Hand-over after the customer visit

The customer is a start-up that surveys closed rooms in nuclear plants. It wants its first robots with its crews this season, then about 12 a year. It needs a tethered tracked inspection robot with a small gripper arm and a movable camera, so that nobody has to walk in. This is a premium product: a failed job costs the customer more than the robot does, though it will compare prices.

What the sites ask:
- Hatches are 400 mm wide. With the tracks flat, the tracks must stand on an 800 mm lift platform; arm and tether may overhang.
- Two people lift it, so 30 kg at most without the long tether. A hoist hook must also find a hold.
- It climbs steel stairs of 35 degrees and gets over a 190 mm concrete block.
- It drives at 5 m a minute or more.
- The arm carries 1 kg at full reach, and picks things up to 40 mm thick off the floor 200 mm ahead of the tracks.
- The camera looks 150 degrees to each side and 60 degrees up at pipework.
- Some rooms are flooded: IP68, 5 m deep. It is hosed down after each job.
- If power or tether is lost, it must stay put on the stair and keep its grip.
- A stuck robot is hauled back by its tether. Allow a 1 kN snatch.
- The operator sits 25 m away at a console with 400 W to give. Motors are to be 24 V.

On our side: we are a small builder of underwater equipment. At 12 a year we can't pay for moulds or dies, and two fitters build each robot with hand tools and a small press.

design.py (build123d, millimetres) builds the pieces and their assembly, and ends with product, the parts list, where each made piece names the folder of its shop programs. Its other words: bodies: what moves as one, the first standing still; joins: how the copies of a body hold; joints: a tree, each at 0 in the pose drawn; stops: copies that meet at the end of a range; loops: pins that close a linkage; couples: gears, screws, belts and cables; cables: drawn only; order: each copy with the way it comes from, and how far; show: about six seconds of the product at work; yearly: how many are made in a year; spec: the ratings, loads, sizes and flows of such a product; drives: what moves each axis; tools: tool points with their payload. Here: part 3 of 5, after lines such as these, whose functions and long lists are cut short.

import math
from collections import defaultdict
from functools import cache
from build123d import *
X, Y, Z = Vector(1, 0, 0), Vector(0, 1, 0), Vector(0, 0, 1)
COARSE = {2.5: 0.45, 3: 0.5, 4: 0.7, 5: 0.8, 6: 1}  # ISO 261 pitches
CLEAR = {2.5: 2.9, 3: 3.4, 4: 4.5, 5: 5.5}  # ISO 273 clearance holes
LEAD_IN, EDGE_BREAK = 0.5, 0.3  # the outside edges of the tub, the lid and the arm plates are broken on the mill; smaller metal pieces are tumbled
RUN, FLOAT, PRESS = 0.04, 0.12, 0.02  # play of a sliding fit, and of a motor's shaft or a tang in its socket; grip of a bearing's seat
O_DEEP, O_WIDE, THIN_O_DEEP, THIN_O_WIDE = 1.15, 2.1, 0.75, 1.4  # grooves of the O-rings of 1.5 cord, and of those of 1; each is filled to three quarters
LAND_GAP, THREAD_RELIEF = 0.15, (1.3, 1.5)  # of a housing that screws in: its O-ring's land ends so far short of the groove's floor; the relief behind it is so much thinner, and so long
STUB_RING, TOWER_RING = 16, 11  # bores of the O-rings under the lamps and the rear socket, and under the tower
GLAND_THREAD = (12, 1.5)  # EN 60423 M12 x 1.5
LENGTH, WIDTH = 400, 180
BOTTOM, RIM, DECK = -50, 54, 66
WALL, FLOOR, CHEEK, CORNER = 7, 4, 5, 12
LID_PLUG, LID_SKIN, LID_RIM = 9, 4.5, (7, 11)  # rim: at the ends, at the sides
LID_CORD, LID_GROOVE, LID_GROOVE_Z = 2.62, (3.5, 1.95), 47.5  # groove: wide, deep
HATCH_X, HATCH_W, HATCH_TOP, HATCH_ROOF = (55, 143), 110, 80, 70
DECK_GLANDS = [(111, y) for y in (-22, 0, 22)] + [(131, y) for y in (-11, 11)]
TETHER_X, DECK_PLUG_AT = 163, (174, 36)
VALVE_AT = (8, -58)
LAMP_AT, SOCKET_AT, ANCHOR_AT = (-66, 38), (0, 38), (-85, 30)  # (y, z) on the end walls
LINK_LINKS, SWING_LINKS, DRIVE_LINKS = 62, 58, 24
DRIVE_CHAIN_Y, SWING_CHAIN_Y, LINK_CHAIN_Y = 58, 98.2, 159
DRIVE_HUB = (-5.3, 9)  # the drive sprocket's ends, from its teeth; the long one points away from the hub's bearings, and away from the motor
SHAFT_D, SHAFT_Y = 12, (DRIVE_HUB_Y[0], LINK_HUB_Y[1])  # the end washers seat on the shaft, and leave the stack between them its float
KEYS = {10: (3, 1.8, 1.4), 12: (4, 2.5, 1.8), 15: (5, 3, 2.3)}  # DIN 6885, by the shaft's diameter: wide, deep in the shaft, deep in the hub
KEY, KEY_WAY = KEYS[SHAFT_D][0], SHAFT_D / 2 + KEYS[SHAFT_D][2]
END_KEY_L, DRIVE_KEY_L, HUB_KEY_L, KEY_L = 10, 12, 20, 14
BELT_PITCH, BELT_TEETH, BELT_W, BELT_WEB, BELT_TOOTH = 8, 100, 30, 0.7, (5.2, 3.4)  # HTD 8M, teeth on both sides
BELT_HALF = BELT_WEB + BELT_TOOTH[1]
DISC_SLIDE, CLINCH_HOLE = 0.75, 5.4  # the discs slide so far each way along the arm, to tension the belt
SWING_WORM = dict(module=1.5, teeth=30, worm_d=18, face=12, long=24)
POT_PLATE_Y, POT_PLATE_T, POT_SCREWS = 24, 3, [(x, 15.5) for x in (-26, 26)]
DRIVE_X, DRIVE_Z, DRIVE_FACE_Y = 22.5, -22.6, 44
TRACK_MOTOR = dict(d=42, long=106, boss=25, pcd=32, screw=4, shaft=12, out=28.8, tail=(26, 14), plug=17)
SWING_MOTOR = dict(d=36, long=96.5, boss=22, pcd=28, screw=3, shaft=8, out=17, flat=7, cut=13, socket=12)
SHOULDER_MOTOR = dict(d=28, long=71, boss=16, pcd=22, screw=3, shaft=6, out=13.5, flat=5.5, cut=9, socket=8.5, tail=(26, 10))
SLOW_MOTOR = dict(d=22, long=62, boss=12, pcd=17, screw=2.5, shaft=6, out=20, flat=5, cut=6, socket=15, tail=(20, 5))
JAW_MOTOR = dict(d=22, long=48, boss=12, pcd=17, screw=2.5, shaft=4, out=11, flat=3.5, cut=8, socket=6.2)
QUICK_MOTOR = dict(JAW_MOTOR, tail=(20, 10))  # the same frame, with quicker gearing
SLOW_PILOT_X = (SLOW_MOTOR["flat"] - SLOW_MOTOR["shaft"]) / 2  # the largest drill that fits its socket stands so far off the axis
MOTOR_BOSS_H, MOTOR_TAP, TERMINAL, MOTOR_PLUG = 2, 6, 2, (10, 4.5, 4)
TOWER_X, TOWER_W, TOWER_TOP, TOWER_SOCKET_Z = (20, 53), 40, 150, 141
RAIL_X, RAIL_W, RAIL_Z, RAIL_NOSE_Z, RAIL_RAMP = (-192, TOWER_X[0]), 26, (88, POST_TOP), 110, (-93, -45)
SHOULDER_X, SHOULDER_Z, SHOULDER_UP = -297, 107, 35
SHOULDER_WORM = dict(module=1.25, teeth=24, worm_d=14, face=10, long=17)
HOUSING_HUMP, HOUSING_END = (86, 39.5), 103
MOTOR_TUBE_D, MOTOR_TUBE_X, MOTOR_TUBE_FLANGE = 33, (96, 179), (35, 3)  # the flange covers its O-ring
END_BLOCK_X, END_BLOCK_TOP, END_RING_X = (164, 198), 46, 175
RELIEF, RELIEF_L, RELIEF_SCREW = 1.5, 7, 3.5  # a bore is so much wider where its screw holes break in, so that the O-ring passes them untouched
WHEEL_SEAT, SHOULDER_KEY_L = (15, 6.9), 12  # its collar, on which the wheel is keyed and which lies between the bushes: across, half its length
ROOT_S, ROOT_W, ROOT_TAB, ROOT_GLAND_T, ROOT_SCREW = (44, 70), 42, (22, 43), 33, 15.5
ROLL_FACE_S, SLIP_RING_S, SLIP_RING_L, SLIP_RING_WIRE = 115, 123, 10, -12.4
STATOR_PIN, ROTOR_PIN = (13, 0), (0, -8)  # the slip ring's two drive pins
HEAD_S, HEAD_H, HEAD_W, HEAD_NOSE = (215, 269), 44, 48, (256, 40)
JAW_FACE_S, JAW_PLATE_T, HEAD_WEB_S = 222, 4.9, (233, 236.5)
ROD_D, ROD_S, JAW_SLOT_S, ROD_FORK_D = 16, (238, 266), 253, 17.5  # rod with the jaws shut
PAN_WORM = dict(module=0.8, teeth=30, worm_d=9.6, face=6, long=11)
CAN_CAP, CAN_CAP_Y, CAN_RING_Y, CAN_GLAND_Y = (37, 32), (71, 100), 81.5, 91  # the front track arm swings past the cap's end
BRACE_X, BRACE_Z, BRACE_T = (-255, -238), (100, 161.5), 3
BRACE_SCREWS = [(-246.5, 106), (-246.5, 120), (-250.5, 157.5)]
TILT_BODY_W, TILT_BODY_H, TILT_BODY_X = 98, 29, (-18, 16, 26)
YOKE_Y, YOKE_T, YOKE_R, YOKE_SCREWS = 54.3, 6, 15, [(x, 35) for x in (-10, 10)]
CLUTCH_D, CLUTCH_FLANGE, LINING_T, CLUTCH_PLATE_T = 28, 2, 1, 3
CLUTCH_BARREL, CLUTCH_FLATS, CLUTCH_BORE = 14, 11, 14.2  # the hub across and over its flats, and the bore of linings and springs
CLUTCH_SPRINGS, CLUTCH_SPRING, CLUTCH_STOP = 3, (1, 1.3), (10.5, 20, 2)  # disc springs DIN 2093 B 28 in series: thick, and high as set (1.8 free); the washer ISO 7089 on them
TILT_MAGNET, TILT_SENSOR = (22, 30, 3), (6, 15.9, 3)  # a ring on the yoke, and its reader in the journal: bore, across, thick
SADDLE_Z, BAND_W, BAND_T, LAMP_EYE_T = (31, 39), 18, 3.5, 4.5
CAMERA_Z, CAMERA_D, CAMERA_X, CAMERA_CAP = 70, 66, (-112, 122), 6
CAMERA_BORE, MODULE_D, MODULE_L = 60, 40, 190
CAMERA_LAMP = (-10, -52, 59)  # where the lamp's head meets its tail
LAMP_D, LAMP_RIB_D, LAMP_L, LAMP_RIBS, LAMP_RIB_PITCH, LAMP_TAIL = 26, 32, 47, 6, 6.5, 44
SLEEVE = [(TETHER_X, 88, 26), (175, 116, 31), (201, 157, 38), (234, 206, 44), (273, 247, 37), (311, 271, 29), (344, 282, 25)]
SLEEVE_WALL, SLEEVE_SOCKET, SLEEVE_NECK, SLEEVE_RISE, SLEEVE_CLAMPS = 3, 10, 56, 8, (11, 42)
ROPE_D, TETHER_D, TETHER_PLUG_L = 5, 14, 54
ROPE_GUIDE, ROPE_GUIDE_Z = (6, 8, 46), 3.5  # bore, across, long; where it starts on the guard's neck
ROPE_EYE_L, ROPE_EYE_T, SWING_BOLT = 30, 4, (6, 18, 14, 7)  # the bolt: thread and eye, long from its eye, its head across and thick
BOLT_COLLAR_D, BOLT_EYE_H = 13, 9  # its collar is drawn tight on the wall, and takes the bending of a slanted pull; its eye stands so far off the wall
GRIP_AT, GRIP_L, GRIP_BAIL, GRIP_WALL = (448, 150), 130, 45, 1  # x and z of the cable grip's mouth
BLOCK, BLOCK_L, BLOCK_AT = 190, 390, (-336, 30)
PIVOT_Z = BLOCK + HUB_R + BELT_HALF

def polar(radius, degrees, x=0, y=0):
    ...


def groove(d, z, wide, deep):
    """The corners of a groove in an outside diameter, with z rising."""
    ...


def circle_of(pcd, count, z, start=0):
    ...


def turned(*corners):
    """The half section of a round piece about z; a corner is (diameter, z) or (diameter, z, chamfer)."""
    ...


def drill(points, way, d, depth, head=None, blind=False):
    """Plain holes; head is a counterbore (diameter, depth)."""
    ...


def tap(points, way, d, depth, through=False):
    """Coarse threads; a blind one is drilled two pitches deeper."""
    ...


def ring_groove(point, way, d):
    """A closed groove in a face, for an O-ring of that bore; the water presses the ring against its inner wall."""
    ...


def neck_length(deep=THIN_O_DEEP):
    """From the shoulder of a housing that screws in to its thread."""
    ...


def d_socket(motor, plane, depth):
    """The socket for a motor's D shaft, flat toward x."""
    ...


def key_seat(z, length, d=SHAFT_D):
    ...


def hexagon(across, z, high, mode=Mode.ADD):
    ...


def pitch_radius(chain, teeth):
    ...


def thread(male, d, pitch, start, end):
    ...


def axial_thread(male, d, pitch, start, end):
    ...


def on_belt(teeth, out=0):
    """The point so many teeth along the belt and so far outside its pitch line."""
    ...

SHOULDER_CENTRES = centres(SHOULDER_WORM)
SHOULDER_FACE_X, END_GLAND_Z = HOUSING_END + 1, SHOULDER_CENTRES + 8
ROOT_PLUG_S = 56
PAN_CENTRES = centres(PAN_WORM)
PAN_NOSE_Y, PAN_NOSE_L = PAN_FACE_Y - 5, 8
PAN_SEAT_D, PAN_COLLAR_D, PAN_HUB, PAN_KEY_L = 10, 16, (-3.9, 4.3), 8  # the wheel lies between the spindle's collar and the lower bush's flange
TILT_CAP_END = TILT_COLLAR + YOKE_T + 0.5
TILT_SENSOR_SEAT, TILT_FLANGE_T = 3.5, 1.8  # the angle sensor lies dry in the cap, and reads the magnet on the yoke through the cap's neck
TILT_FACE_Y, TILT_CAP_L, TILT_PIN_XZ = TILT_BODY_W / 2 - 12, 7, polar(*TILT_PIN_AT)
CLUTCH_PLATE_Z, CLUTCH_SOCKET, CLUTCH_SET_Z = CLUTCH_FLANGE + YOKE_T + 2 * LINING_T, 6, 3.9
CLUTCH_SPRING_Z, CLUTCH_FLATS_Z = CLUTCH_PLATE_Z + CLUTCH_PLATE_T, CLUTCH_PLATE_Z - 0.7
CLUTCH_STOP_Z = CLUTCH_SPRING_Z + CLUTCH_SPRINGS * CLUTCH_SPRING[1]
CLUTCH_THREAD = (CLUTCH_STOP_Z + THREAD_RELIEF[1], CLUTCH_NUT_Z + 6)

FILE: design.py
def make_clutch_hub():
    """On the tilt motor's shaft. Its nut is locked hard down on the barrel's end, where the springs are pressed in by 1.5, to 900 N; 0.2 of wear takes a tenth off that.
    Flange and washer both drive: on greased bronze (friction 0.12 to 0.18, wet or dry) a knock slips the yoke at 2.4 to 3.5 N m, and spares the gearhead. The head's weight asks 0.85."""
    d, relief, (start, end) = CLUTCH_BARREL - RUN, 10 - THREAD_RELIEF[0], CLUTCH_THREAD
    with BuildPart() as hub:
        revolve(turned((0, 0), (CLUTCH_D, 0, 0.3), (CLUTCH_D, CLUTCH_FLANGE), (d, CLUTCH_FLANGE), (d, CLUTCH_STOP_Z, 0.3), (relief, CLUTCH_STOP_Z), (relief, start), (10, start), (10, end, LEAD_IN), (0, end)), Axis.Z)  # M10 x 1
        with BuildSketch(Plane.XY.offset(CLUTCH_FLATS_Z)):
            Circle(d)
            Rectangle(2 * d, CLUTCH_FLATS - RUN, mode=Mode.SUBTRACT)
        extrude(amount=CLUTCH_STOP_Z - CLUTCH_FLATS_Z, mode=Mode.SUBTRACT)
        drill([(SLOW_PILOT_X, 0, 0)], -Z, SLOW_MOTOR["flat"], CLUTCH_SOCKET + 1, blind=True)
        d_socket(SLOW_MOTOR, Plane((0, 0, 0), x_dir=X, z_dir=-Z), CLUTCH_SOCKET)
        tap([(CLUTCH_BARREL / 2, 0, CLUTCH_SET_Z)], X, 3, CLUTCH_BARREL / 2, through=True)  # a set screw on the flat takes up the play
    return hub.part


def make_clutch_washer():
    """The pressure plate: it slides on the hub's flats and turns with the hub, so that springs and nut carry no torque."""
    with BuildPart() as washer:
        revolve(turned((0, 0), (CLUTCH_D + 1, 0, 0.3), (CLUTCH_D + 1, CLUTCH_PLATE_T, 0.3), (0, CLUTCH_PLATE_T)), Axis.Z)
        with BuildSketch():
            Circle(CLUTCH_BORE / 2)
            Rectangle(CLUTCH_BORE, CLUTCH_FLATS + RUN, mode=Mode.INTERSECT)
        extrude(amount=CLUTCH_PLATE_T, mode=Mode.SUBTRACT)
    return washer.part


CLAMP_EAR_Y = CAMERA_D / 2 + 8


def make_camera_saddle():
    """A slit band round the camera, with an eye for the lamp, on a base between the yoke plates."""
    _, lamp_y, lamp_z = CAMERA_LAMP
    with BuildPart() as saddle:
        with BuildSketch(Plane.YZ) as band:
            with Locations((0, CAMERA_Z)):
                Circle(CAMERA_D / 2 + BAND_T)
                Rectangle(CLAMP_EAR_Y + 5, 22, align=(Align.MIN, Align.CENTER))
            with Locations((lamp_y + BAND_T - LAMP_EYE_T, lamp_z)):  # thicker at its set screw
                Circle(LAMP_D / 2 + BAND_T)
            Polygon((lamp_y, lamp_z), (-YOKE_Y, SADDLE_Z[1] + 6), (-YOKE_Y, SADDLE_Z[0]), (30, SADDLE_Z[0]), (30, CAMERA_Z - 14), (0, CAMERA_Z), (lamp_y + 4, lamp_z + 10), align=None)
            offset(amount=3.3)
            offset(amount=-3.3)
            with Locations((0, CAMERA_Z)):
                Circle(CAMERA_D / 2, mode=Mode.SUBTRACT)
                Rectangle(60, 3.4, align=(Align.MIN, Align.CENTER), mode=Mode.SUBTRACT)
            with Locations((lamp_y, lamp_z)):
                Circle(LAMP_D / 2 + RUN / 2, mode=Mode.SUBTRACT)
        extrude(amount=BAND_W / 2, both=True)
        with BuildSketch(Plane.YZ):
            with Locations((0, sum(SADDLE_Z) / 2)):
                Rectangle(2 * YOKE_Y, SADDLE_Z[1] - SADDLE_Z[0])
            with Locations((0, CAMERA_Z)):
                Circle(CAMERA_D / 2, mode=Mode.SUBTRACT)
        extrude(amount=YOKE_R, both=True)
        for side in (-1, 1):
            tap([(x, side * YOKE_Y, z) for x, z in YOKE_SCREWS], Y * side, 4, 9.5)
        drill([(0, CLAMP_EAR_Y, CAMERA_Z + 11)], Z, CLEAR[4], 11)
        tap([(0, CLAMP_EAR_Y, CAMERA_Z)], Z, 4, 11, through=True)
        tap([(0, lamp_y - LAMP_D / 2 - LAMP_EYE_T, lamp_z)], -Y, 4, LAMP_EYE_T + 1, through=True)
    return saddle.part


def make_post_brace():
    with BuildPart() as brace:
        with BuildSketch():
            with Locations((sum(BRACE_X) / 2, sum(BRACE_Z) / 2)):
                RectangleRounded(BRACE_X[1] - BRACE_X[0], BRACE_Z[1] - BRACE_Z[0], 2)
            with Locations(*BRACE_SCREWS):
                Circle(CLEAR[3] / 2, mode=Mode.SUBTRACT)
        extrude(amount=BRACE_T)
    return brace.part


# ---------------------------------------------------------------- camera and lamps; z points the way they look

TUBE_L = CAMERA_X[1] - CAMERA_X[0] - CAMERA_CAP
WINDOW_Z, WINDOW_D, WINDOW_T, GASKET_T = TUBE_L - 13, 56, 6, 0.8  # the gaskets are of 1 mm, squeezed
CAP_SCREW_Z, CAP_RING_Z, CAP_L, CAP_STEP, CAP_STEP_D = 5, 13, 18, 8.5, CAMERA_BORE + RELIEF
CAMERA_GLAND, WINDOW_RING_Z, BEZEL_Z = 1.55, WINDOW_Z + 3.6, WINDOW_Z + GASKET_T + WINDOW_T  # rings of 2 cord are squeezed to this; one seals the window's edge, and the bezel only holds the glass on its cushion


def make_camera_tube():
    gland, thread_end, ring_seat = WINDOW_D + 2 * CAMERA_GLAND, BEZEL_Z - 0.3, WINDOW_RING_Z - 1.4
    with BuildPart() as tube:
        revolve(turned((CAMERA_BORE, CAP_STEP + 1.5), (CAP_STEP_D, CAP_STEP), (CAP_STEP_D, 0, LEAD_IN), (CAMERA_D, 0, 0.5), (CAMERA_D, TUBE_L, 0.8), (62, TUBE_L), (62, thread_end), (61, thread_end),
                       (61, thread_end - 1.1), (gland, thread_end - 1.1, 0.4), (gland, ring_seat), (WINDOW_D + 0.2, ring_seat), (WINDOW_D + 0.2, WINDOW_Z), (50, WINDOW_Z), (50, WINDOW_Z - 4), (CAMERA_BORE, WINDOW_Z - 4)), Axis.Z)  # M62 x 1 at the front
        for x, y, z in circle_of(CAMERA_D, 3, CAP_SCREW_Z, -60):
            drill([(x, y, z)], Vector(x, y), CLEAR[3], 4)
    return tube.part


def make_camera_cap():
    d, wide, floor = CAMERA_BORE - 0.06, CAP_STEP_D - 0.1, CAMERA_BORE - 2 * CAMERA_GLAND
    with BuildPart() as cap:
        revolve(turned((12, -CAMERA_CAP), (CAMERA_D, -CAMERA_CAP, 1.5), (CAMERA_D, 0, 0.5), (wide, 0), (wide, CAP_STEP, 0.3), (d, CAP_STEP), *groove(d, CAP_RING_Z, 2.7, (d - floor) / 2),
                       (d, CAP_L, 1), (MODULE_D, CAP_L, LEAD_IN), (MODULE_D, 10), (30, 10), (30, 2), (12, 2)), Axis.Z)
        for x, y, z in circle_of(wide, 3, CAP_SCREW_Z, -60):
            tap([(x, y, z)], Vector(x, y), 3, 6.5)
    return cap.part


def make_camera_ring():
    """Centres the lens in the tube."""
    with BuildPart() as ring:
        revolve(turned((MODULE_D + 0.1, 0, LEAD_IN), (CAMERA_BORE - 0.2, 0, 1), (CAMERA_BORE - 0.2, WINDOW_Z - 4 - MODULE_L, 1), (36, WINDOW_Z - 4 - MODULE_L), (36, 10), (MODULE_D + 0.1, 10)), Axis.Z)
    return ring.part


def bezel(d, inside, high, pin=1.5):
    with BuildPart() as ring:
        revolve(turned((inside, 0), (d, 0, 0.5), (d, high, 0.5), (inside, high, 0.5)), Axis.Z)
        drill(circle_of((d + inside) / 2, 2, high), Z, pin, pin, blind=True)  # for a pin spanner
    return ring.part


def make_camera_bezel():
    return bezel(62, 50, TUBE_L - BEZEL_Z, pin=2.8)


LAMP_WINDOW_Z, LAMP_WINDOW_T, BULB_L = LAMP_L - 8, 3, 18
BULB_Z = LAMP_WINDOW_Z + GASKET_T - BULB_L - 0.2  # the window keeps the lamp module in; it is changed from the front


def make_lamp_head():
    ribs = []
    for k in range(LAMP_RIBS):
        start = LAMP_L - (LAMP_RIBS - k) * LAMP_RIB_PITCH
        ribs += [(LAMP_D, start), (LAMP_D, start + 3), (LAMP_RIB_D, start + 3), (LAMP_RIB_D, start + LAMP_RIB_PITCH)]
    bezel_z = LAMP_WINDOW_Z + GASKET_T + LAMP_WINDOW_T
    with BuildPart() as head:
        revolve(turned((6, -8), (12, -8, 0.8), (12, -2.5), (9.8, -2.5), (9.8, 0), (LAMP_D, 0, 0.5), *ribs[1:], (24, LAMP_L), (24, bezel_z - 1), (23, bezel_z - 1), (23, LAMP_WINDOW_Z), (17, LAMP_WINDOW_Z),
                       (17, BULB_Z), (6, BULB_Z)), Axis.Z)  # M12 x 1.5 behind, M24 x 1 in front
    return head.part


def make_lamp_bezel():
    return bezel(24, 16, LAMP_L - LAMP_WINDOW_Z - GASKET_T - LAMP_WINDOW_T)


def make_lamp_tail():
    with BuildPart() as tail:
        revolve(turned((12, -LAMP_TAIL), (LAMP_D - RUN, -LAMP_TAIL, 1), (LAMP_D - RUN, 0, 0.5), (12, 0), (12, -11), (10.5, -11), (10.5, 11 - LAMP_TAIL), (12, 11 - LAMP_TAIL)), Axis.Z)
        ring_groove((0, 0, 0), Z, STUB_RING)
    return tail.part


def make_rope_guide():
    """A length of tube under the two clips, in which the rope slides."""
    return make_ring(*ROPE_GUIDE)


# ---------------------------------------------------------------- bought parts

CAP_HEAD = {2.5: (4.5, 2.5, 2), 3: (5.5, 3, 2.5), 4: (7, 4, 3), 5: (8.5, 5, 4)}  # ISO 4762: across, high, key
BUTTON_HEAD = {3: (5.7, 1.65, 2), 4: (7.6, 2.2, 2.5), 5: (9.5, 2.75, 3), 6: (10.5, 3.3, 4)}  # ISO 7380
BEARINGS = {"6805": (25, 37, 7, 28.8), "6001": (12, 28, 8, 17.1), "6901": (12, 24, 6, 15.8)}  # the last: over the inner ring


def make_cap_screw(d, length):
    across, high, key = CAP_HEAD[d]
    with BuildPart() as screw:
        revolve(turned((0, -length), (d, -length, 0.1 * d), (d, 0), (across, 0), (across, high, 0.08 * d), (0, high)), Axis.Z)
        hexagon(key, high, -0.55 * high, Mode.SUBTRACT)
    return screw.part


def make_button_screw(d, length):
    across, high, key = BUTTON_HEAD[d]
    with BuildPart() as screw:
        with BuildSketch(Plane.XZ):
            with BuildLine():
                shank = Polyline((0.62 * key, high), (0, high), (0, -length), (0.4 * d, -length), (d / 2, 0.1 * d - length), (d / 2, 0), (across / 2, 0), (across / 2, 0.15 * high))
                RadiusArc(shank @ 0, shank @ 1, 0.6 * across)
            make_face()
        revolve(axis=Axis.Z)
        hexagon(key, high, -0.6 * high, Mode.SUBTRACT)
    return screw.part


def make_set_screw(d, length):
    with BuildPart() as screw:
        revolve(turned((0, -length), (d, -length, 0.12 * d), (d, 0), (0, 0)), Axis.Z)
        hexagon(d / 2, 0, -d / 2, Mode.SUBTRACT)
    return screw.part


def make_ring(inside, outside, high):
    """A washer, plain bush, spacer or flat gasket."""
    with BuildPart() as ring:
        revolve(turned((inside, 0), (outside, 0), (outside, high), (inside, high)), Axis.Z)
    return ring.part


def make_round(d, high):
    """A pin or a window."""
    with BuildPart() as piece:
        revolve(turned((0, 0), (d, 0, 0.3), (d, high, 0.3), (0, high)), Axis.Z)
    return piece.part


def make_flanged_bush(inside, outside, high, flange_d, flange_t):
    with BuildPart() as bush:
        revolve(turned((inside, flange_t), (flange_d, flange_t), (flange_d, 0), (outside, 0), (outside, flange_t - high, 0.3), (inside, flange_t - high)), Axis.Z)
    return bush.part


def make_inner_ring(size):
    bore_d, _, wide, over = BEARINGS[size]
    with BuildPart() as ring:
        revolve(turned((bore_d, 0, 0.2), (over, 0), (over, wide), (bore_d, wide, 0.2)), Axis.Z)
    return ring.part


def make_outer_ring(size):
    _, outside, wide, over = BEARINGS[size]
    lip = (over + 2 * outside) / 3  # the shields lie a little below the faces
    with BuildPart() as ring:
        revolve(turned((over + 0.1, 0.3), (lip, 0.3), (lip, 0), (outside, 0, 0.25), (outside, wide, 0.25), (lip, wide), (lip, wide - 0.3), (over + 0.1, wide - 0.3)), Axis.Z)
    return ring.part


def make_shaft_seal(shaft, outside, wide):
    """DIN 3760 AS; the closed side lies on z = 0, the sprung lip is turned to the water, and grease is packed between it and the second lip."""
    at = lambda part, z: (shaft + part * (outside - shaft), z * wide)
    with BuildPart() as seal:
        revolve(turned(at(0, 0), at(1, 0), at(1, 0.9), at(0.93, 1), at(0.72, 1), at(0.72, 0.28), at(0.45, 0.28), at(0.45, 0.9), at(0.25, 0.9), at(0, 0.72), at(0, 0.6), at(0.25, 0.28), at(0, 0.08)), Axis.Z)
    return seal.part


def make_disc_spring():
    thick, high = CLUTCH_SPRING
    with BuildPart() as spring:
        revolve(turned((CLUTCH_BORE, high - thick), (CLUTCH_D, 0), (CLUTCH_D, thick), (CLUTCH_BORE, high)), Axis.Z)
    return spring.part


def make_clutch_nut():
    with BuildPart() as nut:
        hexagon(16, 0, 5)
        drill([(0, 0, 5)], Z, 10, 5)
    return nut.part


def make_lock_nut():
    with BuildPart() as nut:
        revolve(turned((6, 0), (11.6, 0, 0.7), (11.6, 5.2, 0.7), (9.4, 5.2), (9.4, 7, 0.7), (6, 7)), Axis.Z)
        hexagon(10, 0, 7, Mode.INTERSECT)
    return nut.part


def make_tilt_sensor():
    """The motor's lead passes through it; its own keyed socket stands out behind."""
    with BuildPart() as sensor:
        add(make_ring(*TILT_SENSOR))
        with Locations((5.3, 0)):
            Box(3, 6, 2.5, align=(Align.CENTER, Align.CENTER, Align.MAX))
    return sensor.part


def make_slip_ring_stator():
    """Its drive pin and its keyed socket stand out behind."""
    with BuildPart() as stator:
        add(make_ring(20.2, 32, SLIP_RING_L))
        with Locations(STATOR_PIN):
            Cylinder(1, 6, align=(Align.CENTER, Align.CENTER, Align.MAX))
        with Locations((SLIP_RING_WIRE, 0)):
            Box(3, 6, 2.5, align=(Align.CENTER, Align.CENTER, Align.MAX))
    return stator.part


def make_slip_ring_rotor():
    with BuildPart() as rotor:
        add(make_ring(12, 20, SLIP_RING_L))
        with Locations((*ROTOR_PIN, SLIP_RING_L)):
            Cylinder(1, 3.5, align=(Align.CENTER, Align.CENTER, Align.MIN))
    return rotor.part


def make_lead_socket():
    with BuildPart() as socket:
        Box(10, 6, 3, align=(Align.CENTER, Align.CENTER, Align.MIN))
        with Locations((0, 0, 3)):
            Box(4, 2, 0.6)
    return socket.part


def make_o_ring(inside, cord):
    with BuildPart() as ring:
        Torus((inside + cord) / 2, cord / 2)
    return ring.part


def make_lid_ring():
    inset = WALL + LID_GROOVE[1] / 2
    with BuildSketch() as loop:
        RectangleRounded(LENGTH - 2 * inset, WIDTH - 2 * inset, CORNER - LID_GROOVE[1] / 2)
    path = loop.wire()
    with BuildPart() as ring:
        with BuildSketch(Plane(path @ 0, z_dir=path % 0)):
            Circle(LID_CORD / 2)
        sweep(path=path)
    return ring.part


def make_circlip(groove, thick, back, lug):
    """DIN 471, sprung into its groove."""
    inner = groove / 2
    with BuildPart() as clip:
        with BuildSketch():
            with Locations((0, 0.2 * back)):
                Circle(inner + 0.8 * back)
            with Locations((0, -0.6 * inner)):
                Rectangle(3 * lug, inner + lug, align=(Align.CENTER, Align.MAX))
            Circle(inner + lug, mode=Mode.INTERSECT)
            Circle(inner, mode=Mode.SUBTRACT)
            Rectangle(lug, 2 * groove, align=(Align.CENTER, Align.MAX), mode=Mode.SUBTRACT)
            with Locations(*[polar(inner + lug / 2, side * math.degrees(math.asin(lug / (inner + lug / 2))) - 90) for side in (-1, 1)]):
                Circle(0.85, mode=Mode.SUBTRACT)
        extrude(amount=thick)
    return clip.part


def make_key(width, length):
    with BuildPart() as key:
        with BuildSketch():
            SlotOverall(length, width)
        extrude(amount=width)
    return key.part

def make_end_key(width, length):
    """Form AB: its square end lies on x = 0, its round end toward -x."""
    with BuildPart() as key:
        with BuildSketch():
            Rectangle(length - width / 2, width, align=(Align.MAX, Align.CENTER))
            with Locations((width / 2 - length, 0)):
                Circle(width / 2)
        extrude(amount=width)
    return key.part


def make_clinch_nut():
    with BuildPart() as nut:
        revolve(turned((4, -0.9), (CLINCH_HOLE, -0.9), (CLINCH_HOLE, 0), (7.9, 0), (7.9, 2), (4, 2)), Axis.Z)
    return nut.part


def motor_back(motor):
    """How far behind the motor's face its socket stands."""
    return motor["long"] + (motor["tail"][1] if "tail" in motor and "plug" not in motor else 0)


def make_motor_case(motor):
    """A planetary gear motor, with its brake or encoder and its keyed socket; its face lies on z = 0."""
    d, end, gearbox, hole = motor["d"], -motor["long"], -0.42 * motor["long"], motor["shaft"] + 0.1
    with BuildPart() as case:
        revolve(turned((0, end), (d - 0.6, end, 0.8), (d - 0.6, gearbox), (d, gearbox), (d, 0, 0.4), (motor["boss"], 0), (motor["boss"], MOTOR_BOSS_H, 0.3), (hole, MOTOR_BOSS_H), (hole, -d / 2 - 0.1),
                       (0, -d / 2 - 0.1)), Axis.Z)
        drill(circle_of(motor["pcd"], 4, 0, 45), Z, motor["screw"], MOTOR_TAP)
        if "tail" in motor:
            with Locations((0, 0, end)):
                Cylinder(motor["tail"][0] / 2, motor["tail"][1], align=(Align.CENTER, Align.CENTER, Align.MAX))
        with Locations((0, motor.get("plug", 0), -motor_back(motor))):
            Box(*MOTOR_PLUG, align=(Align.CENTER, Align.CENTER, Align.MAX))
    return case.part


def make_motor_shaft(motor):
    d, out = motor["shaft"], motor["out"]
    with BuildPart() as shaft:
        revolve(turned((0, -motor["d"] / 2), (d, -motor["d"] / 2), (d, out, 0.3), (0, out)), Axis.Z)
        with Locations((motor["flat"], 0, out - motor["cut"] / 2)):
            Box(d, d, motor["cut"], mode=Mode.SUBTRACT)
    return shaft.part


MOTOR_HUB = [DRIVE_CHAIN_Y - DRIVE_FACE_Y + end for end in DRIVE_HUB]  # the sprocket's ends, from the motor's face


def make_track_motor_shaft():
    d, out, collar = TRACK_MOTOR["shaft"], TRACK_MOTOR["out"], MOTOR_HUB[0]
    with BuildPart() as shaft:
        revolve(turned((0, -TRACK_MOTOR["d"] / 2), (d, -TRACK_MOTOR["d"] / 2), (d, MOTOR_BOSS_H + 0.2), (15, MOTOR_BOSS_H + 0.2), (15, collar), (d, collar), (d, out, 0.3), (0, out)), Axis.Z)
        key_seat(sum(MOTOR_HUB) / 2, KEY_L)
        drill([(0, 0, out)], Z, 4, 9)
    return shaft.part


POT_D, POT_L = 22, 14


def make_pot_case():
    """Its shoulder lies on z = 0, its lugs point along x."""
    with BuildPart() as case:
        revolve(turned((0, -POT_L), (POT_D, -POT_L, 0.8), (POT_D, 0, 0.5), (7, 0), (7, POT_PLATE_T), (4.1, POT_PLATE_T), (4.1, -8.1), (0, -8.1)), Axis.Z)
        with Locations(*[(POT_D / 2, y, 4 - POT_L) for y in (-2, 0, 2)]):
            Box(2 * TERMINAL, 0.5, 2)
    return case.part


def chain_runs(kind, teeth, span, links):
    """The two pitch radii, the runs' lean and length, the pitches on each sprocket and in the upper run, and how far the slack lets that run sag."""
    radii = [pitch_radius(kind, n) for n in teeth]
    lean = math.degrees(math.asin((radii[0] - radii[1]) / span))
    run = span * math.cos(math.radians(lean))
    wraps = teeth[0] * (0.5 + lean / 180), teeth[1] * (0.5 - lean / 180)
    upper = links - sum(wraps) - run / kind["pitch"]
    return radii, lean, run, wraps, upper, 2 * math.sqrt(max(0, upper * kind["pitch"] - run) * run) / math.pi


def chain_pins(kind, teeth, span, links, gap):
    """The pins of a chain from a sprocket at the origin, with a roller seat at the angle gap, to one at x = span. Its slack lies in the upper run."""
    (r1, r2), lean, run, (wrap1, wrap2), upper, sag = chain_runs(kind, teeth, span, links)
    pins, pitch = [], kind["pitch"]
    for k in range(links):
        s = k + (gap - 90 + lean) * teeth[0] / 360 % 1
        if s < wrap1:
            pins.append(Vector(polar(r1, 90 - lean + s * 360 / teeth[0])))
        elif (s := s - wrap1) < run / pitch:
            pins.append(Vector(polar(s * pitch, lean, *polar(r1, lean - 90))))
        elif (s := s - run / pitch) < wrap2:
            pins.append(Vector(polar(r2, lean - 90 + s * 360 / teeth[1], span)))
        else:
            part = (s - wrap2) / upper
            pins.append(Vector(polar(part * run, 180 - lean, *polar(r2 - sag * math.sin(math.pi * part) ** 2, 90 - lean, span))))
    return pins


def beside_slack(chain, out):
    """The point so far outside the plates, at the middle of the slack run."""
    (_, r2), lean, run, _, _, sag = chain_runs(*chain[:4])
    return polar(run / 2, 180 - lean, *polar(r2 - sag + chain[0]["high"] / 2 + out, 90 - lean, chain[2]))


def far_gap(chain):
    """The angle of a roller seat of the chain's second sprocket."""
    pin = max(chain_pins(*chain), key=lambda p: p.X)
    return math.degrees(math.atan2(pin.Y, pin.X - chain[2]))


def make_chain(chain):
    """ISO 606: inner links with their rollers and pins, and the outer plates."""
    kind, pins = chain[0], chain_pins(*chain)
    pitch, rows = kind["pitch"], kind["rows"]
    with BuildPart() as inner:
        with BuildSketch(*[Plane.XY.offset(row + z) for row in rows for z in (-2.4, 1.55)]):
            SlotCenterToCenter(pitch, kind["high"])
        extrude(amount=0.85)
        with Locations(*[(x * pitch / 2, 0, row) for x in (-1, 1) for row in rows]):
            Cylinder(kind["roller"] / 2, 4.8)
        with Locations(*[(x * pitch / 2, 0) for x in (-1, 1)]):
            Cylinder(2.3 / 2, kind["wide"])
    with BuildPart() as outer:
        with BuildSketch(*[Plane.XY.offset(z) for z in (rows[0] - 3.1, rows[-1] + 2.35)]):
            SlotCenterToCenter(pitch, 0.9 * kind["high"])
        extrude(amount=0.75)
        if rows[1:]:
            with BuildSketch():
                SlotCenterToCenter(pitch, 0.9 * kind["high"])
            extrude(amount=0.7, both=True)
    places = [Location((p + q) / 2, (0, 0, math.degrees(math.atan2(q.Y - p.Y, q.X - p.X)))) for p, q in zip(pins, pins[1:] + pins[:1])]
    with BuildPart() as loop:
        add([place * solid for k, place in enumerate(places) for solid in (outer if k % 2 else inner).solids()], clean=False)
    return loop.part


def make_track_belt():
    half = BELT_TOOTH[0] / 2 / BELT_PITCH
    with BuildPart() as belt:
        with BuildSketch(Plane.XY.offset(-BELT_W / 2)):
            for side, mode in ((1, Mode.ADD), (-1, Mode.SUBTRACT)):
                with BuildLine():
                    for k in range(BELT_TEETH):
                        ThreePointArc(on_belt(k - half, side * BELT_WEB), on_belt(k, side * BELT_HALF), on_belt(k + half, side * BELT_WEB))
                        Line(on_belt(k + half, side * BELT_WEB), on_belt(k + 1 - half, side * BELT_WEB))
                make_face(mode=mode)
        extrude(amount=BELT_W)
    return belt.part


GLANDS = {8: (11, 16, 4.5, 5), 12: (14, 19, 6, 5), 20: (22, 24, 6, 14)}  # across flats, high, thread's length, cable


def make_gland(d):
    flats, high, stub, cable_d = GLANDS[d]
    with BuildPart() as gland:
        revolve(turned((0, -stub), (d, -stub, 0.6), (d, 0), (flats - 2, 0), (flats - 2, high, 2), (0, high)), Axis.Z)
        hexagon(flats, 0, 0.2 * high)
        hexagon(flats, 0.25 * high, 0.25 * high)
        drill([(0, 0, high)], Z, cable_d + 0.2, high + stub)
    return gland.part


STUB, ELBOW_Z, ELBOW_L, LAMP_PLUG_L, TOOL_SOCKET_L, REAR_SOCKET_L = 6, 12, 22, 58, 47, 38


def make_elbow_plug():
    """A rubber-moulded bulkhead connector, mated; its cable leaves along x."""
    with BuildPart() as plug:
        revolve(turned((0, -STUB), (12, -STUB, 0.6), (12, 0), (15, 0), (15, ELBOW_Z + 6.5, 2.5), (0, ELBOW_Z + 6.5)), Axis.Z)
        with Locations(Plane((0, 0, ELBOW_Z), z_dir=X)):
            Cone(5.5, 3.5, ELBOW_L, align=(Align.CENTER, Align.CENTER, Align.MIN))
    return plug.part


def make_connector(*corners):
    """A straight bulkhead connector with an M12 stub."""
    with BuildPart() as plug:
        revolve(turned((0, -STUB), (12, -STUB, 0.6), (12, 0), *corners, (0, corners[-1][1])), Axis.Z)
    return plug.part


def make_lamp_plug():
    return make_connector((18, 0), (18, 14), (20, 14), (20, 44, 2), (11, 46), (7, LAMP_PLUG_L))


def make_tool_socket():
    return make_connector((17, 0), (17, 8, 1), (13, 8), (13, 32), (9, 36), (8, TOOL_SOCKET_L, 1.5))


def make_rear_socket():
    return make_connector((26, 0), (26, 20), (34, 20, 0.8), (34, 28, 0.8), (31, 28), (31, 30), (34, 30, 0.8), (34, REAR_SOCKET_L, 1.5))


def make_test_valve():
    """An elbow with a capped valve, through which the hull is pumped down to try it for leaks; its nose points along x."""
    with BuildPart() as valve:
        revolve(turned((0, -5), (10, -5, 0.5), (10, 0), (13, 0), (13, 19, 1.5), (0, 19)), Axis.Z)
        hexagon(14, 0, 4)
        with Locations(Plane((0, 0, 12), z_dir=X)):
            add(revolve(turned((0, 0), (11, 0), (11, 18), (15, 18, 1), (15, 26, 1), (12, 26), (7, 46, 1), (0, 46)), Axis.Z, mode=Mode.PRIVATE))
    return valve.part


def make_screw_plug():
    """DIN 906; it seals in its thread and sits flush."""
    with BuildPart() as plug:
        revolve(turned((0, -8), (8, -8, 0.5), (8, 0), (0, 0)), Axis.Z)
        hexagon(4, 0, -4, Mode.SUBTRACT)
    return plug.part


SLEEVE_END = Plane((SLEEVE[-1][0], 0, SLEEVE[-1][1]), x_dir=Y, z_dir=X.rotate(Axis.Y, -SLEEVE_RISE))
SLEEVE_PATH = [Vector(x, 0, z) for x, z, _ in SLEEVE]
SLEEVE_WAYS = [Z, *[(b - a).normalized() for a, b in zip(SLEEVE_PATH, SLEEVE_PATH[2:])], SLEEVE_END.z_dir]


def make_tether_sleeve():
    with BuildPart() as sleeve:
        for wall, mode in ((0, Mode.ADD), (SLEEVE_WALL, Mode.SUBTRACT)):
            for point, way, (_, _, d) in zip(SLEEVE_PATH, SLEEVE_WAYS, SLEEVE):
                with BuildSketch(Plane(point, x_dir=Y, z_dir=way)):
                    Circle(d / 2 - wall)
            loft(mode=mode)
        for plane, d, length, stretch in ((Plane(SLEEVE_PATH[0], x_dir=Y), SLEEVE[0][2], -SLEEVE_SOCKET, 0.3), (SLEEVE_END, SLEEVE[-1][2], SLEEVE_NECK, 0)):
            with BuildSketch(plane):
                Circle(d / 2)
                Circle(d / 2 - SLEEVE_WALL - stretch, mode=Mode.SUBTRACT)
            extrude(amount=length)
    return sleeve.part


def make_tether_plug():
    """The in-line connector at which the robot's wiring ends, mated with the tether's; z = 0 is the sleeve's end."""
    tail = SLEEVE[-1][2] - 2 * SLEEVE_WALL
    with BuildPart() as plug:
        revolve(turned((0, 4 - SLEEVE_NECK), (tail, 4 - SLEEVE_NECK, 1), (tail, 0), (26, 0, 1), (26, 12), (28, 12, 1), (28, 30, 1), (23, 30), (23, 40), (TETHER_D + 3, TETHER_PLUG_L), (0, TETHER_PLUG_L)), Axis.Z)
    return plug.part


def make_hose_clip(d, band, beside=0):
    """A worm-drive clip with rolled edges, drawn up to d and over a tube that lies beside it; tube and housing are on -y."""
    with BuildSketch() as held:
        Circle(d / 2)
        if beside:
            with Locations((0, -(d + beside) / 2)):
                Circle(beside / 2)
            with BuildLine():
                lean = math.degrees(math.asin((d - beside) / (d + beside)))
                right = [polar(d / 2, -lean), polar(beside / 2, -lean, 0, -(d + beside) / 2)]
                Polyline(*right, *[(-x, y) for x, y in right[::-1]], close=True)
            make_face()
    with BuildPart() as clamp:
        with Locations((0, -d / 2 - beside - 4.5, 0)):
            Box(13, 9, band - 2)
            Cylinder(3.5, 2 * band, rotation=(0, 90, 0))
        extrude(offset(held.sketch, amount=0.7, mode=Mode.PRIVATE), amount=band / 2, both=True)
        for z in (-band / 2, band / 2 - 1):
            extrude(Pos(0, 0, z) * offset(held.sketch, amount=1.2, mode=Mode.PRIVATE), amount=1)
        extrude(held.sketch, amount=band / 2, both=True, mode=Mode.SUBTRACT)
    return clamp.part


def make_rope_eye():
    """A swaged eye terminal; its barrel points along x."""
    with BuildPart() as eye:
        with BuildSketch():
            with Locations((3, 0)):
                SlotOverall(19, 13)
            Circle(SWING_BOLT[0] / 2 + 0.15, mode=Mode.SUBTRACT)
        extrude(amount=ROPE_EYE_T)
        with Locations((ROPE_EYE_L - 11, 0, ROPE_EYE_T)):
            Cylinder(3.75, 22, rotation=(0, 90, 0))
    return eye.part


def make_swing_bolt():
    """Its eye lies about x, at the origin."""
    d, long, across, thick = SWING_BOLT
    with BuildPart() as bolt:
        revolve(turned((0, -long), (d, -long, 0.6), (d, -BOLT_EYE_H), (BOLT_COLLAR_D, -BOLT_EYE_H), (BOLT_COLLAR_D, -across / 2, 0.5), (thick - 0.5, -across / 2), (thick - 0.5, 0), (0, 0)), Axis.Z)
        Cylinder(across / 2, thick, rotation=(0, 90, 0))
        Cylinder(d / 2 + 0.05, thick, rotation=(0, 90, 0), mode=Mode.SUBTRACT)
    return bolt.part


GRIP_BORE = TETHER_D + 0.2


def make_cable_grip():
    """A stocking of woven wire that tightens as it is pulled; its mouth is at z = 0, and its eye stands off toward -x."""
    d, _, across, thick = SWING_BOLT
    outside = GRIP_BORE + 2 * GRIP_WALL
    with BuildPart() as grip:
        revolve(turned((GRIP_BORE, -GRIP_L), (outside + 1, -GRIP_L), (outside + 1, 6 - GRIP_L), (outside, 6 - GRIP_L), (outside, -12), (outside + 2, -12), (outside + 2, 0), (GRIP_BORE, 0)), Axis.Z)
        with BuildSketch(Plane.YZ.offset(-GRIP_BORE / 2)):
            with Locations((0, GRIP_BAIL / 2 - 5)):
                Rectangle(6, GRIP_BAIL + 10)
        extrude(amount=-3)
        with BuildSketch(Plane.YZ.offset(-GRIP_BORE / 2)):
            with Locations((0, GRIP_BAIL)):
                Circle(across / 2)
        extrude(amount=-thick)
        drill([(-GRIP_BORE / 2, 0, GRIP_BAIL)], X, d + 0.3, thick)
    return grip.part


RAIL_CABLES, RAIL_TIE_X = [(-24.5, 112), (-24.5, 118)], -160  # y and z of the two cables on the near side


def make_rail_tie():
    with BuildSketch(Plane.YZ) as held:
        with Locations((0, (RAIL_Z[0] + RAIL_NOSE_Z) / 2)):
            Rectangle(RAIL_W, RAIL_NOSE_Z - RAIL_Z[0])
        with Locations((0, SHOULDER_Z + SHOULDER_CENTRES)):
            Circle(MOTOR_TUBE_D / 2 + 0.03)
        with Locations(*RAIL_CABLES):
            Circle(3)
        make_hull()
    with BuildPart() as tie:
        with BuildSketch(Plane.YZ):
            offset(held.sketch_local, amount=1)
            add(held.sketch_local, mode=Mode.SUBTRACT)
        extrude(amount=1.8, both=True)
    return tie.part


def make_bundle_tie():
    with BuildPart() as tie:
        with BuildSketch():
            RectangleRounded(22, 16, 7)
            RectangleRounded(19, 13, 5.5, mode=Mode.SUBTRACT)
            with Locations((0, 10)):
                Rectangle(7, 6)
        extrude(amount=4, both=True)
    return tie.part


def make_camera_module():
    with BuildPart() as module:
        revolve(turned((0, 0), (MODULE_D, 0, 0.5), (MODULE_D, 120), (36, 120), (36, 126), (MODULE_D, 126), (MODULE_D, MODULE_L, 0.5), (32, MODULE_L), (28, MODULE_L - 3), (0, MODULE_L - 3)), Axis.Z)
    return module.part


def make_lamp_module():
    with BuildPart() as module:
        revolve(turned((0, 0), (16.9, 0, 0.5), (16.9, BULB_L), (15, BULB_L), (6, 9), (6, 14, 1.5), (0, 14)), Axis.Z)
    return module.part


def make_leak_probe():
    with BuildPart() as probe:
        Box(20, 12, 6, align=(Align.CENTER, Align.CENTER, Align.MIN))
        with Locations(*[(14, y, 1.5) for y in (-3, 3)]):
            Cylinder(0.75, 10, rotation=(0, 90, 0))
    return probe.part


def make_concrete_block():
    with BuildPart() as block:
        Box(BLOCK, BLOCK_L, BLOCK, align=(Align.CENTER, Align.CENTER, Align.MIN))
        chamfer(block.edges(), 3)
    return block.part


# ---------------------------------------------------------------- what each piece is

ALU, HARD_ALU, STAINLESS, BRONZE, ACETAL, WORM_STEEL = "aluminium 6061-T6", "aluminium 7075-T6", "stainless steel 303", "phosphor bronze", "acetal (POM)", "alloy steel 42CrMo4"
BLACK, BRIGHT, STEEL, COPPERY, BLACK_POM, RUBBER = "black anodised", "aluminium", "stainless steel", "#c98a4b bronze", "black plastic", "black rubber"
PIECES = {}


def made(material, finish, *names, threads=()):
    for name in names:
        PIECES[name] = {"folder": name.lower().replace(" ", "_"), "material": material, "finish": finish, **({"threads": list(threads)} if threads else {})}


def bought(name, what, material, finish, grams=None, **more):
    PIECES[name] = {"bought": what, "material": material, "finish": finish, **({"grams": grams} if grams else {}), **more}


def fine(male, d, start, end):
    return axial_thread(male, d, 1, start, end)


def stub(d=GLAND_THREAD[0], pitch=GLAND_THREAD[1], length=STUB):
    return [axial_thread(True, d, pitch, 0, -length)]


def gland_hole(start, way, depth, d=GLAND_THREAD[0], pitch=GLAND_THREAD[1]):
    return thread(False, d, pitch, start, Vector(start) - way * depth)


made(ALU, BLACK, "Chassis tub", threads=[gland_hole((-LENGTH / 2, *LAMP_AT), -X, WALL), gland_hole((LENGTH / 2, *SOCKET_AT), X, WALL)])
made(ALU, BLACK, "Deck lid", threads=[*[gland_hole((x, y, HATCH_TOP), Z, HATCH_TOP - HATCH_ROOF) for x, y in DECK_GLANDS], gland_hole((TETHER_X, 0, DECK), Z, LID_SKIN, 20),
                                      gland_hole((*DECK_PLUG_AT, DECK), Z, LID_SKIN), gland_hole((*VALVE_AT, DECK), Z, LID_SKIN, 10, 1)])
made(ALU, "dark blue anodised", "Lifting strap")
made(ALU, BLACK, "Bearing carrier", "Tie bar", "Inner plate", "Outer plate", "Plate spacer", "Hub wheel", "Cleat base", "Shoulder cover", "Tube collar", "Wrist housing", "Bearing yoke", "Camera saddle",
     "Tension shoe", "Pan cover")
made(ALU, BRIGHT, "Motor bulkhead", "Outboard plate", "Worm box", "Worm plate", "Pot plate", "Rail post", "Deck rail", "Root plate", "Jaw motor plate", "Post brace")
made(HARD_ALU, BLACK, "Swing sprocket", "Drive yoke", "Chain eccentric")
made(HARD_ALU, BRIGHT, "Shoulder lug")
made(STAINLESS, STEEL, "Hollow shaft", "Track shaft", "Link sprocket", "Swing pinion", "Tip axle", "Pinion shaft", "Shoulder shaft", "Pan spindle", "Clutch washer", "Jaw")
made("stainless steel 304", STEEL, "Rope guide")
made(WORM_STEEL, "steel", "Jaw screw", threads=[fine(True, 6, ROD_S[0], ROD_S[0] + 11)])
made(WORM_STEEL, "steel", "Swing worm", "Shoulder worm", "Pan worm", "Drive sprocket")  # every worm, lead screw and chain runs in lithium grease with MoS2, every O-ring in silicone grease
made(STAINLESS, STEEL, "Clutch hub", threads=[fine(True, 10, *CLUTCH_THREAD)])
made(BRONZE, COPPERY, "Tip disc")
made(BRONZE, COPPERY, "Push rod", threads=[fine(False, 6, ROD_S[0], ROD_S[0] + 12.5)])
made(ACETAL, BLACK_POM, "Chain slipper", "Link guard", "Tip wheel", "Slide bar", "Cleat cap", "Camera ring", "Rail foot")
made("FR4", "green", "Terminal board")
made(ALU, BLACK, "Tower", threads=[gland_hole((TOWER_X[1], 0, TOWER_SOCKET_Z), X, 11)])
made(ALU, BLACK, "Shoulder housing", threads=[gland_hole((HOUSING_END, 0, SHOULDER_CENTRES), X, HOUSING_END - MOTOR_TUBE_X[0], 30, 1)])
made(ALU, BLACK, "Motor tube", threads=[fine(True, 30, 0, HOUSING_END - MOTOR_TUBE_X[0] - neck_length())])
made(ALU, BLACK, "End block", threads=[gland_hole((END_BLOCK_X[1], 0, END_GLAND_Z), X, 7)])
made(ALU, BLACK, "Root block", threads=[fine(False, 33, ROOT_S[1], ROOT_S[1] - 9), gland_hole((ROOT_GLAND_T, 0, ROOT_S[0]), -Z, 7.5),
                                        gland_hole((ROOT_TAB[1], 0, ROOT_PLUG_S), X, ROOT_TAB[1] - ROOT_GLAND_T, 8, 1)])
made(ALU, BLACK, "Arm tube", threads=[fine(True, 33, ROOT_S[1] - 7.5, ROOT_S[1] - neck_length())])
made(HARD_ALU, BLACK, "Wrist spindle", threads=[fine(True, 30, HEAD_S[0] + neck_length(O_DEEP), JAW_FACE_S)])
made(ALU, BLACK, "Gripper head", threads=[fine(False, 30, HEAD_S[0], JAW_FACE_S + 1.5)])
made(ALU, BLACK, "Pan box", threads=[gland_hole((-PAN_CENTRES, PAN_NOSE_Y + PAN_NOSE_L, 0), Y, PAN_NOSE_L, 25, 1)])
made(ALU, BLACK, "Pan motor can", threads=[fine(True, 25, 0, PAN_NOSE_L - neck_length())])
made(ALU, BLACK, "Pan motor cap", threads=[gland_hole((CAN_CAP[0] / 2, 0, CAN_GLAND_Y), X, 6, 8, 1)])
made(ALU, BRIGHT, "Tilt body", threads=[gland_hole((0, TILT_BODY_W / 2, 0), Y, TILT_CAP_L, 24, 1)])
made(ALU, BLACK, "Tilt motor cap", threads=[gland_hole((0, 0, TILT_CAP_END), Z, TILT_CAP_END - TILT_SENSOR_SEAT)])
made(ALU, BLACK, "Seal cap", threads=[fine(True, 24, 0.5 - TILT_CAP_L, -neck_length())])
made(ALU, BLACK, "Camera tube", threads=[fine(False, 62, BEZEL_Z, TUBE_L)])
made(ALU, BLACK, "Camera cap", threads=[gland_hole((0, 0, -CAMERA_CAP), -Z, CAMERA_CAP + 2)])
made(ALU, BLACK, "Camera bezel", threads=[fine(True, 62, 0, TUBE_L - BEZEL_Z)])
made(ALU, BRIGHT, "Lamp head", threads=[axial_thread(True, *GLAND_THREAD, -8, -2.5), fine(False, 24, LAMP_WINDOW_Z + LAMP_WINDOW_T, LAMP_L)])
made(ALU, BRIGHT, "Lamp bezel", threads=[fine(True, 24, 0, LAMP_L - LAMP_WINDOW_Z - GASKET_T - LAMP_WINDOW_T)])
made(ALU, BRIGHT, "Lamp tail", threads=[gland_hole((0, 0, 0), Z, 11), gland_hole((0, 0, -LAMP_TAIL), -Z, 11)])

for label, motor, rating, case_grams, shaft_grams in (("Track", TRACK_MOTOR, "17 rpm, 9 N m, 40 W, 180:1, with a spring-applied brake of 0.06 N m on the motor", 720, 45),
                                                      ("Swing", SWING_MOTOR, "200 rpm, 1.3 N m, 1.9 A", 397, 11), ("Shoulder", SHOULDER_MOTOR, "40 rpm, 1.6 N m, 0.8 A, battery-free multi-turn absolute encoder", 188, 6),
                                                      ("Slow", SLOW_MOTOR, "5 rpm, 2.3 N m, 0.2 A, encoder, stainless output shaft", 93, 6), ("Quick", QUICK_MOTOR, "100 rpm, 0.4 N m, 0.4 A, battery-free multi-turn absolute encoder", 84, 2),
                                                      ("Jaw", JAW_MOTOR, "60 rpm, 0.7 N m, 0.4 A", 72, 2)):
    what, m = f"planetary gear motor {motor['d']} mm, 24 V, {rating}", motor["screw"]
    bought(f"{label} motor", what, "steel and zinc", "zinc steel", case_grams, threads=[gland_hole(p, Z, MOTOR_TAP, m, COARSE[m]) for p in circle_of(motor["pcd"], 4, 0, 45)])
    bought(f"{label} motor shaft", what, "steel C45", "steel", shaft_grams)
PIECES["Slow motor shaft"].update(material="stainless steel 316", finish=STEEL)  # the tilt's runs in a seal, and its end stands in the water
for label, gear, bore_d, grams in (("Swing", SWING_WORM, SHAFT_D, 112), ("Shoulder", SHOULDER_WORM, WHEEL_SEAT[0], 47), ("Pan", PAN_WORM, PAN_SEAT_D, 20)):
    bought(f"{label} wheel", f"throated worm wheel, module {gear['module']}, {gear['teeth']} teeth, for a single-start right-hand worm of {gear['worm_d']} pitch diameter, bore {bore_d} H7 with keyway",
           "bronze CuAl10Ni", COPPERY, grams)
PIECES["Track motor shaft"]["threads"] = [gland_hole((0, 0, TRACK_MOTOR["out"]), Z, 9, 4, COARSE[4])]
for size in BEARINGS:
    for ring in ("inner", "outer"):
        bought(f"Bearing {size} {ring}", f"BEARING {size}", "steel", "steel")
for size, grams in (("28x38x7", 7), ("12x22x7", 4), ("15x28x5", 4), ("12x18x4", 1.5), ("6x12x4", 1)):
    bought(f"Shaft seal {size}", f"rotary shaft seal {size.replace('x', ' x ')}, type AS, short lip for 3 bar, nbr, stainless spring", "rubber NBR", RUBBER, grams)
for size in ("42x1.5", "37x1.5", "32x1.5", "30x1.5", "16x1.5", "13.5x1.5", "11x1.5", "9.5x1.5", "35x1", "33x1", "30x1", "27x1", "25x1", "24x1", "22x1", "56x2"):
    bought(f"O-ring {size}", f"ORING {size}", "rubber NBR", RUBBER)
for size in ("12x16x12", "12x16x8", "18x24x6", "6x12x6", "6x10x4"):
    bought(f"Bush {size}", f"sintered bronze bush {size.replace('x', ' x ')}", "sintered bronze", COPPERY)
for name, size, links, grams in (("Link", "04C-1, simplex", LINK_LINKS, 55), ("Front swing", "04C-2, duplex", SWING_LINKS, 103), ("Rear swing", "04C-2, duplex", SWING_LINKS, 103),
                                 ("Left drive", "05B-1, simplex", DRIVE_LINKS, 34), ("Right drive", "05B-1, simplex", DRIVE_LINKS, 34)):
    bought(f"{name} chain", f"roller chain {size}, nickel-plated, {links} pitches", "steel", "nickel", grams)
for d, pitch in ((8, 1), (12, 1.5), (20, 1.5)):
    bought(f"Gland M{d}", f"brass cable gland M{d} x {pitch}, IP68, with its sealing ring", "brass", "blackened brass", threads=stub(d, pitch, GLANDS[d][2]))
for d, length, form, material in ((SHAFT_D, HUB_KEY_L, "A", "stainless steel 316"), (SHAFT_D, KEY_L, "A", "steel C45"), (SHAFT_D, DRIVE_KEY_L, "AB", "steel C45"),
                                  (WHEEL_SEAT[0], SHOULDER_KEY_L, "A", "steel C45"), (PAN_SEAT_D, PAN_KEY_L, "AB", "steel C45")):
    bought(f"Key {KEYS[d][0]}x{length}", f"parallel key DIN 6885 {form} {KEYS[d][0]} x {KEYS[d][0]} x {length}", material, STEEL)
bought("End key", f"parallel key DIN 6885 AB {KEY} x {KEY} x {END_KEY_L}", "stainless steel 316", STEEL)
bought("Clinch nut", "CLINCH M4", "stainless steel 304", STEEL)
bought("Lid O-ring", "O-ring 340 x 2.62, nitrile", "rubber NBR", RUBBER)
bought("Flanged bush 12", "polymer flanged bush 12 x 14 x 5, flange 20 x 1", ACETAL, BLACK_POM)
bought("Flanged bush 6", "sintered bronze flanged bush 6 x 10 x 6, flange 14 x 2", "sintered bronze", COPPERY)
bought("Pan bush", "flanged composite bush 6 x 8 x 4, flange 12", "steel, bronze and PTFE", COPPERY, 1)
bought("Thrust bearing race", "needle thrust bearing AXK 0821 with two washers AS 0821, 8 x 21 x 4", "bearing steel 100Cr6", "steel", 2)
bought("Thrust bearing cage", PIECES["Thrust bearing race"]["bought"], "bearing steel 100Cr6", "steel", 4)
bought("Pan thrust race", "thrust ball bearing F6-12M, 6 x 12 x 4.5", "bearing steel 100Cr6", "steel", 0.8)
bought("Pan thrust cage", PIECES["Pan thrust race"]["bought"], "bearing steel 100Cr6", "steel", 1.4)
bought("Outboard spacer", "aluminium spacer 4.3 x 8 x 15", "aluminium", BRIGHT)
bought("Stop pin", "ISO2338 4x16", "stainless steel 304", STEEL)
bought("Clutch lining", "sintered bronze friction washer 14.2 x 28 x 1, filled with waterproof grease", "sintered bronze", COPPERY)
bought("Disc spring", "disc spring DIN 2093 B, 28 x 14.2 x 1, stainless, 1.8 high when free", "stainless spring steel 301", STEEL)
bought("Washer M10", "ISO7089 M10", "stainless steel 304", STEEL)
bought("Tilt magnet", "ring magnet 30 x 22 x 3, magnetised across, samarium-cobalt, epoxy-coated", "samarium-cobalt", "blackened steel", 8)
bought("Tilt sensor", "potted Hall angle sensor 16 x 6 x 3 for a ring magnet, absolute over 360 degrees, 5 V, output 0.5 to 4.5 V", "PBT-GF30", BLACK_POM, 1)
bought("Clutch nut", "ISO4035 M10x1", "stainless steel 304", STEEL)
bought("Lead socket", "keyed wire-to-wire connector, 2 ways, 2 A, mated, self-adhesive", "PA6", "white plastic", 1)
bought("Circlip 12", "shaft circlip DIN 471 12 x 1, groove 11.5 x 1.1", "spring steel", "blackened spring steel", flexible=True)
bought("Circlip 25", "shaft circlip DIN 471 25 x 1.2, groove 23.9 x 1.3", "spring steel", "blackened spring steel", flexible=True)
bought("Shaft end washer", "shaft end washer 4.3 x 16 x 1", "stainless steel 304", STEEL)
bought("Washer M5", "large washer ISO 7093 M5, 5.3 x 15 x 1.2", "stainless steel 304", STEEL)
bought("Bonded seal", "bonded seal M5, 5.7 x 10 x 1, nitrile", "stainless steel 304", STEEL)
bought("Board spacer", "nylon spacer 3.2 x 6 x 6", "PA6", "white plastic")
bought("Jaw pin", "grooved pin ISO 8742 5 x 40, grooved on its middle third", "stainless steel 304", STEEL)
bought("Cross pin", "coiled spring pin ISO 8748 3 x 14, heavy duty, stainless", "stainless steel 420", STEEL)
bought("Track belt", "timing belt HTD 8M, teeth on both sides, 30 wide, endless, 800 long, 100 teeth", "rubber CR", "#34373a rubber", 170)
bought("Potentiometer", "three-turn potentiometer 22 mm, 10k, bush M7 x 0.75, knurled 4 mm spindle", "PBT-GF30", "blue plastic", 18, threads=[axial_thread(True, 7, 0.75, 0, POT_PLATE_T)])
bought("Potentiometer spindle", PIECES["Potentiometer"]["bought"], "stainless steel 304", STEEL, 2)
PIECES["Pot plate"]["threads"] = [axial_thread(False, 7, 0.75, 0, POT_PLATE_T)]
bought("Slip ring stator", "through-bore slip ring 12 x 32 x 10, 2 ways, 2 A, with drive pins", "PBT-GF30", BLACK_POM, 12)
bought("Slip ring rotor", PIECES["Slip ring stator"]["bought"], "brass", "brass", 6)
bought("Elbow plug", "moulded bulkhead connector, right-angled, 8 ways, M12 x 1.5 with its O-ring, mated", "brass and neoprene", BLACK_POM, 18, threads=stub())
bought("Lamp plug", "moulded bulkhead connector, 2 ways, M12 x 1.5 with its O-ring, mated, with locking sleeve", "brass and neoprene", BLACK_POM, 35, threads=stub())
bought("Tool socket", "moulded bulkhead connector, 2 ways, M12 x 1.5 with its O-ring, with blanking plug", "brass and neoprene", BLACK_POM, 18, threads=stub())
bought("Rear socket", "stainless bulkhead connector, 2 ways, M12 x 1.5, with screw cap", "stainless steel 316", STEEL, 110, threads=stub())
bought("Test valve", "brass elbow M10 x 1 with its O-ring and a capped vacuum valve", "brass", "brass", 38, threads=stub(10, 1, 5))
bought("Screw plug", "taper screw plug DIN906 M8x1, stainless, hexagon socket 4", "stainless steel 304", STEEL, threads=stub(8, 1, 8))
bought("Tether sleeve", "cable bend guard, fabric-reinforced rubber, 380 long", "rubber EPDM", "#d2451e rubber", 140)
bought("Tether plug", "in-line connector, 54 ways and one 75 ohm coax, IP68, mated", "aluminium", BRIGHT, 95)
bought("Band clamp", "worm-drive hose clip 25-40 x 12", "stainless steel 304", STEEL, 17)
bought("Foot clamp", "worm-drive hose clip 20-32 x 9", "stainless steel 304", STEEL, 12)
bought("Rope eye", "swaged eye terminal for 5 mm wire rope", "stainless steel 316", STEEL)
bought("Swing bolt", "swing bolt with collar, M6 x 9, eye 6 x 14 x 7, stainless", "stainless steel 316", STEEL, threads=[axial_thread(True, SWING_BOLT[0], COARSE[6], -BOLT_EYE_H, -SWING_BOLT[1])])
bought("Lock nut M6", "ISO7040 M6", "stainless steel 304", STEEL)
bought("Cable grip", "woven cable grip for 12 to 15 mm cable, offset eye, stainless, 4 kN", "stainless steel 316", STEEL, 30)
bought("Rail tie", "cable tie 3.6 x 200", "PA6", BLACK_POM, flexible=True)
bought("Bundle tie", "cable tie 7.6 x 150", "PA6", "white plastic", flexible=True)
bought("Camera module", "zoom camera module 40 x 190, 24 V 4 W, composite video, zoom and focus by RS-485", "aluminium and glass", BLACK_POM, 330)
bought("Camera gasket", "flat gasket 50 x 56 x 1, silicone", "silicone", RUBBER)
bought("Camera window", "glass window 56 x 6, with ground and chamfered edge", "glass", "clear")
bought("Lamp module", "reflector lamp module 17 x 18, 24 V 3 W", "aluminium and glass", "chrome", 6)
bought("Lamp window", "glass window 22 x 3", "glass", "clear")
bought("Lamp gasket", "flat gasket 17 x 22 x 1, silicone", "silicone", RUBBER)
bought("Leak probe", "two-pin leak probe, self-adhesive", "ABS", "white plastic", 3)
bought("Concrete block", "concrete block 190 x 190 x 390", "concrete", "#8d8b86 concrete", 17000, prop=True)


# ---------------------------------------------------------------- places, bodies and order of assembly

PLACES, BODIES, JOINS, JOINTS, COUPLES, DRIVES, LOOPS, STOPS = defaultdict(list), defaultdict(list), [], [], [], [], [], []
HULL, HANGING = "chassis", "tether grip"
BODY, FLIP = Pos(0, 0, PIVOT_Z), Rot(180, 0, 0)


def facing(point, way, x_dir=None):
    return Plane(point, x_dir=x_dir, z_dir=way).location


def axle(x, z, side, angle=0):
    """A frame on a cross axis of the chassis: z toward that side, x at the angle from the robot's tail."""
    return BODY * facing((x, 0, z), Y * side, X.rotate(Axis.Y, -angle))


def up(z):
    return Pos(0, 0, z)


def heading(frame, way=Z):
    return (frame * Pos(way)).position - frame.position


def numbers(vector):
    return [round(value, 9) + 0 for value in vector]


def copy_of(name, place, body):
    PLACES[name].append(place)
    BODIES[body].append(f"{name}-{len(PLACES[name])}")
    return BODIES[body][-1]


def copies(name, piece):
    return [place * piece for place in PLACES[name]]
